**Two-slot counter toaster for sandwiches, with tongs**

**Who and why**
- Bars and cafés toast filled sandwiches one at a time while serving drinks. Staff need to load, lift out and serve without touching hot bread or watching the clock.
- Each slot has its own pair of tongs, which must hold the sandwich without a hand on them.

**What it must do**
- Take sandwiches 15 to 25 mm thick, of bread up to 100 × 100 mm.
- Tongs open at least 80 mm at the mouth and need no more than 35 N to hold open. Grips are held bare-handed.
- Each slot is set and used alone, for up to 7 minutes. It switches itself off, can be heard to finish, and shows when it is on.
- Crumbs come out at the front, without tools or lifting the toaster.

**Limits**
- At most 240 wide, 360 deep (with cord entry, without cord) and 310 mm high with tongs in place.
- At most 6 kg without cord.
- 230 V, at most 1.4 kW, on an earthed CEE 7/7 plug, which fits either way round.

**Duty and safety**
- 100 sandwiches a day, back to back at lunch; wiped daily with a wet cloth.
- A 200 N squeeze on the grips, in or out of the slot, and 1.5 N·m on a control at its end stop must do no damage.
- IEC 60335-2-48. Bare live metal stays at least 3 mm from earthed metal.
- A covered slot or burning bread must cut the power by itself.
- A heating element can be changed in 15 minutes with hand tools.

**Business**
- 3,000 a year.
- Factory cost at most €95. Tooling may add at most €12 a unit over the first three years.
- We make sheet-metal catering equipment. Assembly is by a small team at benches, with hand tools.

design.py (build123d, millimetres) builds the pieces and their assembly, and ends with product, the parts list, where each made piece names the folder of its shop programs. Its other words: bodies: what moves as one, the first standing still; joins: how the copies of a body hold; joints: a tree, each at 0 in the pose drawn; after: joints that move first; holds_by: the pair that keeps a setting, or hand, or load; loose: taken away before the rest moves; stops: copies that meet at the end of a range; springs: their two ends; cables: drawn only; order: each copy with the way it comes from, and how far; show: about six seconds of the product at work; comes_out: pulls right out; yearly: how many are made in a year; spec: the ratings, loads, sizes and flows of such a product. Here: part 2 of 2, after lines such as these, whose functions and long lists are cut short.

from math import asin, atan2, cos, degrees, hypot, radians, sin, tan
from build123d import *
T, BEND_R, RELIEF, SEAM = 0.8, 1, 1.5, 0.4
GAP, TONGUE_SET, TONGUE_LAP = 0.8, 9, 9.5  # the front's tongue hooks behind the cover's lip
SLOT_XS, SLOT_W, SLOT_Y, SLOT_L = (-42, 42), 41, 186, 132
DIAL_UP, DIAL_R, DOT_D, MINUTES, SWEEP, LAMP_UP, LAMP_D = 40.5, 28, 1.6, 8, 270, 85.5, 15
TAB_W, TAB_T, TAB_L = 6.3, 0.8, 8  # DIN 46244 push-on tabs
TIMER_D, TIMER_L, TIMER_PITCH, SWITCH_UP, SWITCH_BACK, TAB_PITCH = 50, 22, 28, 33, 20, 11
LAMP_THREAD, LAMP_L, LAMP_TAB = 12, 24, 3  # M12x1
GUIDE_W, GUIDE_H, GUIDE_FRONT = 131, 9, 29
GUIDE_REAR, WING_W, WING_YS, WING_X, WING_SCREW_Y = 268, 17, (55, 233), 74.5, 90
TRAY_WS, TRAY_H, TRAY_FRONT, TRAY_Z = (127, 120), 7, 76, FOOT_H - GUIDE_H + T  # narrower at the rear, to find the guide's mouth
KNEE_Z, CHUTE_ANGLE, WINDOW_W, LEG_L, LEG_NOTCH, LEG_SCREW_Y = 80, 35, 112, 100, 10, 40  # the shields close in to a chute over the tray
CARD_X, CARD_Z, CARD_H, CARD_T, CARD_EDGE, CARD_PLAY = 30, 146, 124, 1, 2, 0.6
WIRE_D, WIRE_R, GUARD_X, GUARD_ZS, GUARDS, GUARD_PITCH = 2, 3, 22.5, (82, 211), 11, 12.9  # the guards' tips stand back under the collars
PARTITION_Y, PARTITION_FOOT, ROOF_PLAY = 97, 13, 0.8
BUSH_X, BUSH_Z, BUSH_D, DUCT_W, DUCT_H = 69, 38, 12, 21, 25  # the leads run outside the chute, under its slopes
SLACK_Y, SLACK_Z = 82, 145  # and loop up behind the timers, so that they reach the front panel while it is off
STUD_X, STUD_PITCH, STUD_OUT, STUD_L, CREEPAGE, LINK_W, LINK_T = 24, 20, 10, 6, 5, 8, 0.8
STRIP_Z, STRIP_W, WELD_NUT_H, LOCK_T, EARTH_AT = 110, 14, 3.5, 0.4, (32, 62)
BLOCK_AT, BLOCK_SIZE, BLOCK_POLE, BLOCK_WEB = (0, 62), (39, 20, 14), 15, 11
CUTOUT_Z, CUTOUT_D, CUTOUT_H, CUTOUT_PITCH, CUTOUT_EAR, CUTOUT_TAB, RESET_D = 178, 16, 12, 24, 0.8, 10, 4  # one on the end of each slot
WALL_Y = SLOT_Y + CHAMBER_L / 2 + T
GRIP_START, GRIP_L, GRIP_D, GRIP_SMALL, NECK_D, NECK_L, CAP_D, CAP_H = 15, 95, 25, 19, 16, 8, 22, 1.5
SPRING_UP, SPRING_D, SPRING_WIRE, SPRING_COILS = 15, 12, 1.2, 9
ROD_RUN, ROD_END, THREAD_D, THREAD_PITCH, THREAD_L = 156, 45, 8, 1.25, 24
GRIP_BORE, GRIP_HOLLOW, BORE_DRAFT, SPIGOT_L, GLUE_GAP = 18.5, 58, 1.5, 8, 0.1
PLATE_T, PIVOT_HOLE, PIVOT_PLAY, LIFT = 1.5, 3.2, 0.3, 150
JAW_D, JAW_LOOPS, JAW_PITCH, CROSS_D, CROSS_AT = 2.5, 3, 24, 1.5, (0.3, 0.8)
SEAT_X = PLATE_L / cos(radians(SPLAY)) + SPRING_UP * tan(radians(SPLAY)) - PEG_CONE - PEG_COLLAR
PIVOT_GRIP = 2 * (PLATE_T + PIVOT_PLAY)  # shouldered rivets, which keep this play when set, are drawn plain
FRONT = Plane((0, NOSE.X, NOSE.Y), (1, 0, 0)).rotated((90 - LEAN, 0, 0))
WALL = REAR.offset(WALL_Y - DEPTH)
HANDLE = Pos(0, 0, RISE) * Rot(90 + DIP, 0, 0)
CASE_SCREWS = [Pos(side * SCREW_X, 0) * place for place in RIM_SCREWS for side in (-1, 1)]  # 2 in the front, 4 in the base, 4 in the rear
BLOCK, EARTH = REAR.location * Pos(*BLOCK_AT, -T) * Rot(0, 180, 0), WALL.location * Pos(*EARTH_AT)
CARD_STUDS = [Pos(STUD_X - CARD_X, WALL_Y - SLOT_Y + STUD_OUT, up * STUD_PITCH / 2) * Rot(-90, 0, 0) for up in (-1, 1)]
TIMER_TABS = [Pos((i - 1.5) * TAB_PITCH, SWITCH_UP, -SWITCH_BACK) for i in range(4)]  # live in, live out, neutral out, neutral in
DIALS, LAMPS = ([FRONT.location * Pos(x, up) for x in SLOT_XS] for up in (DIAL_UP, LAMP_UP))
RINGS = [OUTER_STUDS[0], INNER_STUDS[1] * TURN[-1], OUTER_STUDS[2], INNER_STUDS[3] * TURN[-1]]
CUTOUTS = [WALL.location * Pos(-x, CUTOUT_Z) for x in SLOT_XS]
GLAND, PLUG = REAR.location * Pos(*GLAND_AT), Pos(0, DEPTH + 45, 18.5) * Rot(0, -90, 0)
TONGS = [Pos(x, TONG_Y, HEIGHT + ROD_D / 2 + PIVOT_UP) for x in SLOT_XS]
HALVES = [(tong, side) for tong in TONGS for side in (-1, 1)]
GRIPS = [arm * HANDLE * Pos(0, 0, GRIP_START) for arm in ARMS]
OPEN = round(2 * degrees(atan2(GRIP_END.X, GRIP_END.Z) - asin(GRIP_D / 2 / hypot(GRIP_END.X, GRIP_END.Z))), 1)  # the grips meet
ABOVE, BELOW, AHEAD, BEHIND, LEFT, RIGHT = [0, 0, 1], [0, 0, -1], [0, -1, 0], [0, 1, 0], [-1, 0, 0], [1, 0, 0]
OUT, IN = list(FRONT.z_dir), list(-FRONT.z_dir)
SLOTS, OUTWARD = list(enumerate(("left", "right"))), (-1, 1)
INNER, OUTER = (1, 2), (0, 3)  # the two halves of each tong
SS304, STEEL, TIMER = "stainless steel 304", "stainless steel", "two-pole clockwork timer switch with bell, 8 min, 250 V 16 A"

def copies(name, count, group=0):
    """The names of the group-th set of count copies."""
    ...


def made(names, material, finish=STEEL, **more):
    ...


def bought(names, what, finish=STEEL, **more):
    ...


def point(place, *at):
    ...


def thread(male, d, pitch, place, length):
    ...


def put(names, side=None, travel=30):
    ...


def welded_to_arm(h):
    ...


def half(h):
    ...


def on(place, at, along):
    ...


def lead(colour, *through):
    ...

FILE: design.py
def pole(side, end, way):
    """A mouth of the terminal block: side -1 is earth, 0 live and 1 neutral, end -1 the lower and 1 the upper."""
    return on(BLOCK, (side * BLOCK_POLE, end * BLOCK_SIZE[1] / 2, BLOCK_SIZE[2] / 2), (0, way, 0))

def slot_leads(i):
    """The plug fits both ways round, so the timer parts both cores from the slot's cards and lamp. The live one passes the slot's cut-out."""
    side, timer, lamp_z = OUTWARD[i], DIALS[i] * Pos(0, 0, -T), -LAMP_L - TAB_L
    live_in, neutral_in = (on(timer * tab, (0, 0, -TAB_L), ABOVE) for tab in TIMER_TABS[::3])
    live, neutral = (on(timer * tab, (0, 0, -TAB_L), BELOW) for tab in TIMER_TABS[1:3])
    neutral_ring, live_ring = (on(ring, (0, -12, 1.6), BEHIND) for ring in RINGS[2 * i:2 * i + 2])
    cutout_in, cutout_out = (on(CUTOUTS[i], (way * side * (CUTOUT_D / 2 + TAB_L), 0, CUTOUT_TAB), (side, 0, 0)) for way in (-1, 1))

    def duct(across, up, way):
        """Over the slack loop and through both bushes, forward (-1) or back (1)."""
        slack = ["frame", [side * BUSH_X, SLACK_Y + up, SLACK_Z + across], [side * way, 0, 0]]
        return [slack, *(["frame", [side * (BUSH_X + across), y, BUSH_Z + up], [0, way, 0]] for y in (PARTITION_Y - 4, WALL_Y + 3))][::way]

    def behind_wall(x, z, along):
        return on(WALL.location, (-side * x, z, STUD_OUT + 5), along)

    return [
        lead("brown", pole(0, -1, -1), behind_wall(40, BUSH_Z + 4, (-side, 0, 0)), *duct(-1.5, 1.5, -1), live_in),
        lead("blue", pole(1, -1, -1), behind_wall(40, BUSH_Z + 1, (-side, 0, 0)), *duct(-1.5, -1.5, -1), neutral_in),
        lead("brown", live, *duct(1.5, -1.5, 1), *[behind_wall(BUSH_X + 8, z, BEHIND) for z in (KNEE_Z, CARD_Z + STUD_PITCH)], cutout_in),
        lead("brown", cutout_out, live_ring),
        lead("blue", neutral, *duct(1.5, 1.5, 1), behind_wall(BUSH_X, KNEE_Z, BEHIND), neutral_ring),
        *[lead(colour, start, on(LAMPS[i], (way * LAMP_TAB, -6, lamp_z - 16), BEHIND), on(LAMPS[i], (way * LAMP_TAB, 0, lamp_z), ABOVE))
          for colour, start, way in (("brown", live, -1), ("blue", neutral, 1))],
    ]


def with_nuts(piece, nuts, side):
    return {"group": f"{piece} with nuts", "steps": [put(piece), put(nuts, side)]}


NUTTED = [*[(f"{name.title()} side-1", copies("Weld nut", 10)[i::2], [-OUTWARD[i], 0, 0]) for i, name in SLOTS],  # sheet, its weld nuts, their side
          *[(f"Heat shield-{i + 1}", copies("Leg nut", 2, i), [OUTWARD[i], 0, 0]) for i in (0, 1)],
          ("Terminal wall-1", copies("Wall nut", 2), BEHIND),
          ("Base-1", copies("Base nut", 4), ABOVE), ("Partition-1", copies("Partition nut", 2), AHEAD)]
CORD_END = on(GLAND, (0, 0, -9), BELOW)

product = {
    "name": "Two-slot catering toaster with sandwich tongs",
    "yearly": 3000,
    "pieces": {
        **made("Left side, Right side, Cover, Front panel, Rear panel, Crumb tray", SS304),
        **made("Guard wire, Guard rail, Pivot plate, Rear link, Spring peg, Jaw loop, Cross wire", SS304),
        **made("Base, Tray guide, End wall, Terminal wall, Heat shield, Partition, Retaining strip", "stainless steel 430"),
        **made("Arm", SS304, threads=[thread(True, THREAD_D, THREAD_PITCH, HANDLE * Pos(0, 0, ROD_END), -THREAD_L)]),
        **made("Grip", "bakelite", "black plastic", threads=[thread(False, THREAD_D, THREAD_PITCH, Pos(0, 0, NECK_L), GRIP_L - GRIP_HOLLOW - NECK_L)]),
        **made("End cap", "bakelite", "black plastic"),
        **made("Knob", "PA6", "black plastic"),
        **made("Foot", "rubber EPDM", "black rubber"),
        **made("Spring", "stainless spring steel 301"),
        **made("Element link", "brass C260", "brass"),
        **bought("Case screw, Guide screw, Timer screw", "ISO7045 M4x6"),
        **bought("Strip screw", "ISO7045 M4x5"),
        **bought("Roof screw", "TAPPING 2.9x6.5"),
        **bought("Foot screw", "ISO7045 M4x12"),
        **bought("Earth stud", "ISO7045 M4x10"),
        **bought("Block screw", "ISO7045 M3x16"),
        **bought("Earth nut", "ISO4032 M4"),
        **bought("Link nut, Block nut, Cut-out nut", "ISO4032 M3"),
        **bought("Lamp nut", "ISO4035 M12x1"),
        **bought("Gland nut", "ISO4035 M16x1.5"),
        **bought("Foot washer", "ISO7089 M4"),
        **bought("Front rivet, Rear rivet", f"RIVET 3x{2 * T:.1f}"),
        **bought("Pivot rivet", f"RIVET 3x{PIVOT_GRIP:.1f}"),
        **bought("Cord gland", "GLAND M16", "black plastic"),
        **bought("Weld nut, Base nut, Wall nut, Leg nut, Partition nut", "square weld nut DIN 928 M4", material=SS304, threads=[thread(False, 4, 0.7, Pos(), WELD_NUT_H)]),
        **bought("Cut-out stud", f"ISO7380 M3x{STUD_L}"),
        **bought("Link washer", "toothed lock washer DIN 6797 M3", material=SS304),
        **bought("Toothed washer", "toothed lock washer DIN 6797 M4", material=SS304),
        **bought("Earth ring terminal", "high-temperature crimp ring terminal M4, nickel-plated steel", "nickel", material="steel DC01"),
        **bought("Ring terminal", "high-temperature crimp ring terminal M3, nickel-plated steel", "nickel", material="steel DC01"),
        **bought("Wire bush", "ceramic lead-through bush 12 mm", "white", material="ceramic", grams=3),
        **bought("Bush clip", "push-on retaining clip 12 mm", material="stainless spring steel 301"),
        **bought("Knob clip", "knob spring clip for a 6 mm flatted shaft", material="stainless spring steel 301", flexible=True),
        **bought("Mains plug", "earthed mains plug CEE 7/7, 250 V 16 A, on its 3 x 1 mm2 heat-resistant rubber cord H05BN4-F", "black rubber", grams=180),
        **bought("Terminal block", "ceramic terminal block, 3-way, 250 V 16 A", "white", material="ceramic", grams=30),
        **bought("Thermal cut-out", "ceramic bimetal thermal cut-out with manual reset, 280 C, 250 V 10 A", "white", material="ceramic", grams=8),
        **bought("Timer", TIMER, "zinc steel", grams=110, threads=[thread(False, 4, 0.7, Pos(side * TIMER_PITCH / 2, 0), -8) for side in (-1, 1)]),
        **bought("Timer shaft", TIMER, "zinc steel", grams=8),
        **bought("Lamp", "amber neon pilot lamp 230 V with resistor", "#e8a317 plastic", grams=5, threads=[thread(True, LAMP_THREAD, 1, Pos(), -14)]),
        **bought("Heating card", "mica toaster heating element 230 V 300 W", "#a89880 plastic", material="mica", grams=70,
                 threads=[thread(True, 3, 0.5, stud, STUD_L) for stud in CARD_STUDS]),
    },
    "bodies": {
        "frame": ["Base-1"],
        "tray": ["Crumb tray-1"],
        **{f"{name} knob": [f"{piece}-{i + 1}" for piece in ("Knob", "Knob clip", "Timer shaft")] for i, name in SLOTS},
        **{f"{name} tong": half(INNER[i]) + copies("Pivot rivet", 2, i) + [f"Spring-{i + 1}"] for i, name in SLOTS},
        **{f"{name} jaw": half(OUTER[i]) for i, name in SLOTS},
    },

    "joins": [
        # spot and projection welds
        *[[side, "Cover-1", "weld"] for side in ("Left side-1", "Right side-1")],
        *[[sheet, piece, "weld"] for sheet, nuts, _ in NUTTED for piece in nuts],
        # resistance welds where wires cross
        *[[wire, rail, "weld"] for i in (0, 1) for wire in copies("Guard wire", GUARDS, i) for rail in copies("Guard rail", 4, i)],
        *[[wire, loop, "weld"] for h in range(4) for wire in copies("Cross wire", 2, h) for loop in copies("Jaw loop", JAW_LOOPS, h)],
        # TIG tacks on the lower rails fix and earth the guards at the front; as they warm, the upper rails rise in their holes and all slide at the rear
        *[[rail, "End wall-1", "weld"] for rail in copies("Guard rail", 8)[::2]],
        # TIG on plates and links, resistance welds on pegs and loops
        *[[f"Arm-{h + 1}", piece, "weld"] for h in range(4) for piece in welded_to_arm(h)],
        # heat-resistant epoxy holds the caps, and locks the grips on their arms
        *[[f"{piece}-{n}", f"Grip-{n}", "glue"] for n in (1, 2, 3, 4) for piece in ("End cap", "Arm")],
        *[[f"Knob clip-{n}", f"{piece}-{n}", "clamp"] for n in (1, 2) for piece in ("Knob", "Timer shaft")],
        *[[f"Bush clip-{n}", f"Wire bush-{n}", "clamp"] for n in (1, 2, 3, 4)],
    ],

    "joints": [
        {"name": "tray", "type": "slide", "on": "frame", "moves": "tray", "at": [0, SLOT_Y, TRAY_Z], "axis": AHEAD,
         "range": [0, GUIDE_REAR - GUIDE_FRONT], "comes_out": True},
        *[{"name": f"{name} timer", "type": "hinge", "on": "frame", "moves": f"{name} knob", "at": point(DIALS[i]), "axis": IN,
           "range": [0, SWEEP], "holds_by": [f"Timer-{i + 1}", f"Timer shaft-{i + 1}"]} for i, name in SLOTS],  # it doesn't hold, but runs back by its escapement
        *[{"name": f"{name} lift", "type": "slide", "on": "frame", "moves": f"{name} tong", "at": point(TONGS[i]), "axis": ABOVE,
           "range": [0, LIFT], "loose": True} for i, name in SLOTS],
        *[{"name": f"{name} squeeze", "type": "hinge", "on": f"{name} tong", "moves": f"{name} jaw", "at": point(TONGS[i]), "axis": [0, -OUTWARD[i], 0],
           "range": [0, OPEN], "after": {f"{name} lift": LIFT}} for i, name in SLOTS],
    ],
    "stops": [
        {"joint": "tray", "at": 0, "between": ["Crumb tray-1", "Tray guide-1"]},
        *[{"joint": f"{name} lift", "at": 0, "between": [f"Arm-{INNER[i] + 1}", "Cover-1"]} for i, name in SLOTS],
        *[{"joint": f"{name} squeeze", "at": 0, "between": [copies("Jaw loop", JAW_LOOPS, h)[1] for h in (INNER[i], OUTER[i])]} for i, name in SLOTS],
        *[{"joint": f"{name} squeeze", "at": OPEN, "between": copies(piece, 2, i)} for i, name in SLOTS for piece in ("Grip", "Spring peg")],
    ],
    "springs": [{"copy": f"Spring-{i + 1}", "from": [f"{name} tong", point(TONGS[i], -OUTWARD[i] * SEAT_X, 0, SPRING_UP)],
                 "to": [f"{name} jaw", point(TONGS[i], OUTWARD[i] * SEAT_X, 0, SPRING_UP)]} for i, name in SLOTS],
    "cables": [  # the cord is drawn short, its earth core plain green, and cores and leads without their glass sleeving and receptacles
        {"d": 7, "finish": "black rubber", "through": [on(PLUG, (0, 0, 0), BELOW), on(GLAND, (-8, -22, 62), BEHIND), on(GLAND, (0, 0, 25), BELOW), CORD_END]},
        lead("brown", CORD_END, on(BLOCK, (15, 22, 8), LEFT), pole(0, 1, -1)),
        lead("blue", CORD_END, on(BLOCK, (24, 18, 7), LEFT), pole(1, 1, -1)),
        # the earth core has a slack loop, so that it goes taut last, and ends in the block, away from the hot wall
        lead("green", CORD_END, on(BLOCK, (5, 36, 6), LEFT), pole(-1, 1, -1)),
        # a glass-braided lead runs on to the earth stud; rivets, screws and welds in bare steel bond guards and case to it
        lead("green", pole(-1, -1, -1), on(BLOCK, (-48, 0, 7), BEHIND), on(BLOCK, (-42, 30, 10), RIGHT), on(EARTH, (0, 12, 5.3), AHEAD)),
        *slot_leads(0), *slot_leads(1),
    ],
    "order": [
        *[with_nuts(*sheet) for sheet in NUTTED],
        *[{"group": f"{name} basket", "steps": [
            put(copies("Guard wire", GUARDS, i)), put(copies("Guard rail", 2, 2 * i), LEFT), put(copies("Guard rail", 2, 2 * i + 1), RIGHT)]} for i, name in SLOTS],
        {"group": "guards", "steps": [put("End wall-1"), put("@left basket", BEHIND), put("@right basket", BEHIND)]},
        {"group": "switchboard", "steps": [
            put("@Terminal wall-1 with nuts"), put("Earth stud-1", AHEAD), *[put(name, BEHIND) for name in ("Toothed washer-1", "Earth nut-1", "Earth ring terminal-1", "Earth nut-2")],
            put(copies("Cut-out stud", 4), AHEAD), put(copies("Thermal cut-out", 2), BEHIND), put(copies("Cut-out nut", 4), BEHIND)]},
        {"group": "bulkhead", "steps": [put("@Partition-1 with nuts"), put(copies("Wire bush", 2), AHEAD), put(copies("Bush clip", 2), BEHIND)]},
        {"group": "chamber", "steps": [
            put("@guards"), put("@switchboard", BEHIND), put("@Heat shield-1 with nuts", LEFT, 40), put("@Heat shield-2 with nuts", RIGHT, 40),
            *[put(copies("Front rivet", 2, i) + copies("Rear rivet", 2, i), side) for i, side in enumerate((LEFT, RIGHT))],
            put(copies("Wire bush", 2, 1), BEHIND), put(copies("Bush clip", 2, 1), AHEAD), put("@bulkhead", AHEAD, 180), put(copies("Roof screw", 4), ABOVE)]},
        {"group": "chassis", "steps": [
            put("@Base-1 with nuts"), put("@chamber", ABOVE), put("Tray guide-1", BELOW), put(copies("Guide screw", 6), BELOW),
            *[put(copies(name, 4), BELOW) for name in ("Foot", "Foot washer", "Foot screw")],
            # the leads are threaded through the bushes, ring first, while the chassis is open
            put(copies("Heating card", 4), BEHIND, 170), put("Retaining strip-1", BEHIND), put(copies("Strip screw", 2), BEHIND),
            *[put(copies(name, count), BEHIND) for name, count in (("Element link", 4), ("Ring terminal", 4), ("Link washer", 8), ("Link nut", 8))]]},
        {"group": "hood", "steps": [put("Cover-1"), put("@Left side-1 with nuts", LEFT), put("@Right side-1 with nuts", RIGHT)]},
        {"group": "back", "steps": [
            put("Rear panel-1"), put("Cord gland-1", BEHIND), put("Gland nut-1", AHEAD), put("Terminal block-1", AHEAD), put("Block screw-1", BEHIND), put("Block nut-1", AHEAD)]},
        *[{"group": f"{name} dial", "steps": [put(f"Knob-{i + 1}"), put(f"Knob clip-{i + 1}", IN)]} for i, name in SLOTS],
        {"group": "controls", "steps": [
            put("Front panel-1"), put(copies("Lamp", 2), OUT, 40), put(copies("Lamp nut", 2), IN, 40),
            put("Timer-1, Timer shaft-1", IN, 40), put("Timer-2, Timer shaft-2", IN, 40), put(copies("Timer screw", 4), OUT),
            put("@left dial", OUT), put("@right dial", OUT)]},
        *[{"group": f"half {h + 1}", "steps": [
            put(f"Arm-{h + 1}"), put(welded_to_arm(h)[0], ABOVE), put(welded_to_arm(h)[1:], [-side, 0, 0]), put(copies("Cross wire", 2, h), [-side, 0, 0])]}
          for h, (_, side) in enumerate(HALVES)],
        *[{"group": f"{name} tongs", "steps": [
            put(f"@half {2 * i + 1}"), put(f"@half {2 * i + 2}", RIGHT, 40), put(copies("Pivot rivet", 2, i), AHEAD, 10), put(f"Spring-{i + 1}", ABOVE),
            *[put(f"{piece}-{h + 1}", list(GRIPS[h].z_axis.direction), 40) for h in (INNER[i], OUTER[i]) for piece in ("Grip", "End cap")]]} for i, name in SLOTS],
        put("@chassis"), put("@hood", ABOVE, 210), put(copies("Case screw", 10)[2:6], BELOW),
        # cord, earth lead and supply leads are connected to the block before the rear panel goes on
        put("@back", BEHIND), put(copies("Case screw", 10)[6:], BEHIND), put("Mains plug-1", BEHIND),
        # the leads are pushed on to the timers through the open front
        {"put": ["@controls"], "path": [list(FRONT.y_dir * -(TONGUE_LAP + 2)), list(FRONT.z_dir * 60)]},
        put(copies("Case screw", 2), list(CASE_SCREWS[0].z_axis.direction)),
        put("Crumb tray-1", AHEAD, GUIDE_REAR), put("@left tongs", ABOVE, LIFT), put("@right tongs", ABOVE, LIFT),
    ],
    "show": [
        {"move": {"left lift": LIFT}, "seconds": 1}, {"move": {"left squeeze": 30}, "seconds": 0.7}, {"move": {"left squeeze": 0}, "seconds": 0.6},
        {"move": {"left lift": 0}, "seconds": 1}, {"move": {"left timer": 170, "right timer": 170}, "seconds": 0.8}, {"light": True, "seconds": 0.2},
        {"move": {"left timer": 0, "right timer": 0}, "seconds": 1.6, "steady": True}, {"light": False, "seconds": 0.2}, {"move": {"tray": 120}, "seconds": 0.7},
    ],
    "spec": {
        "volts": 230, "watts": 1200, "size": [215, 300, 270], "grams": 5240,
        "hot": {card: 600 for card in copies("Heating card", 4)},
        # a hand's full force on the grips, against the stops, and on the knobs
        "loads": [{"joint": f"{name} squeeze", "newtons": 200} for _, name in SLOTS] + [{"joint": f"{name} timer", "newton_metres": 1.5} for _, name in SLOTS],
    },
}
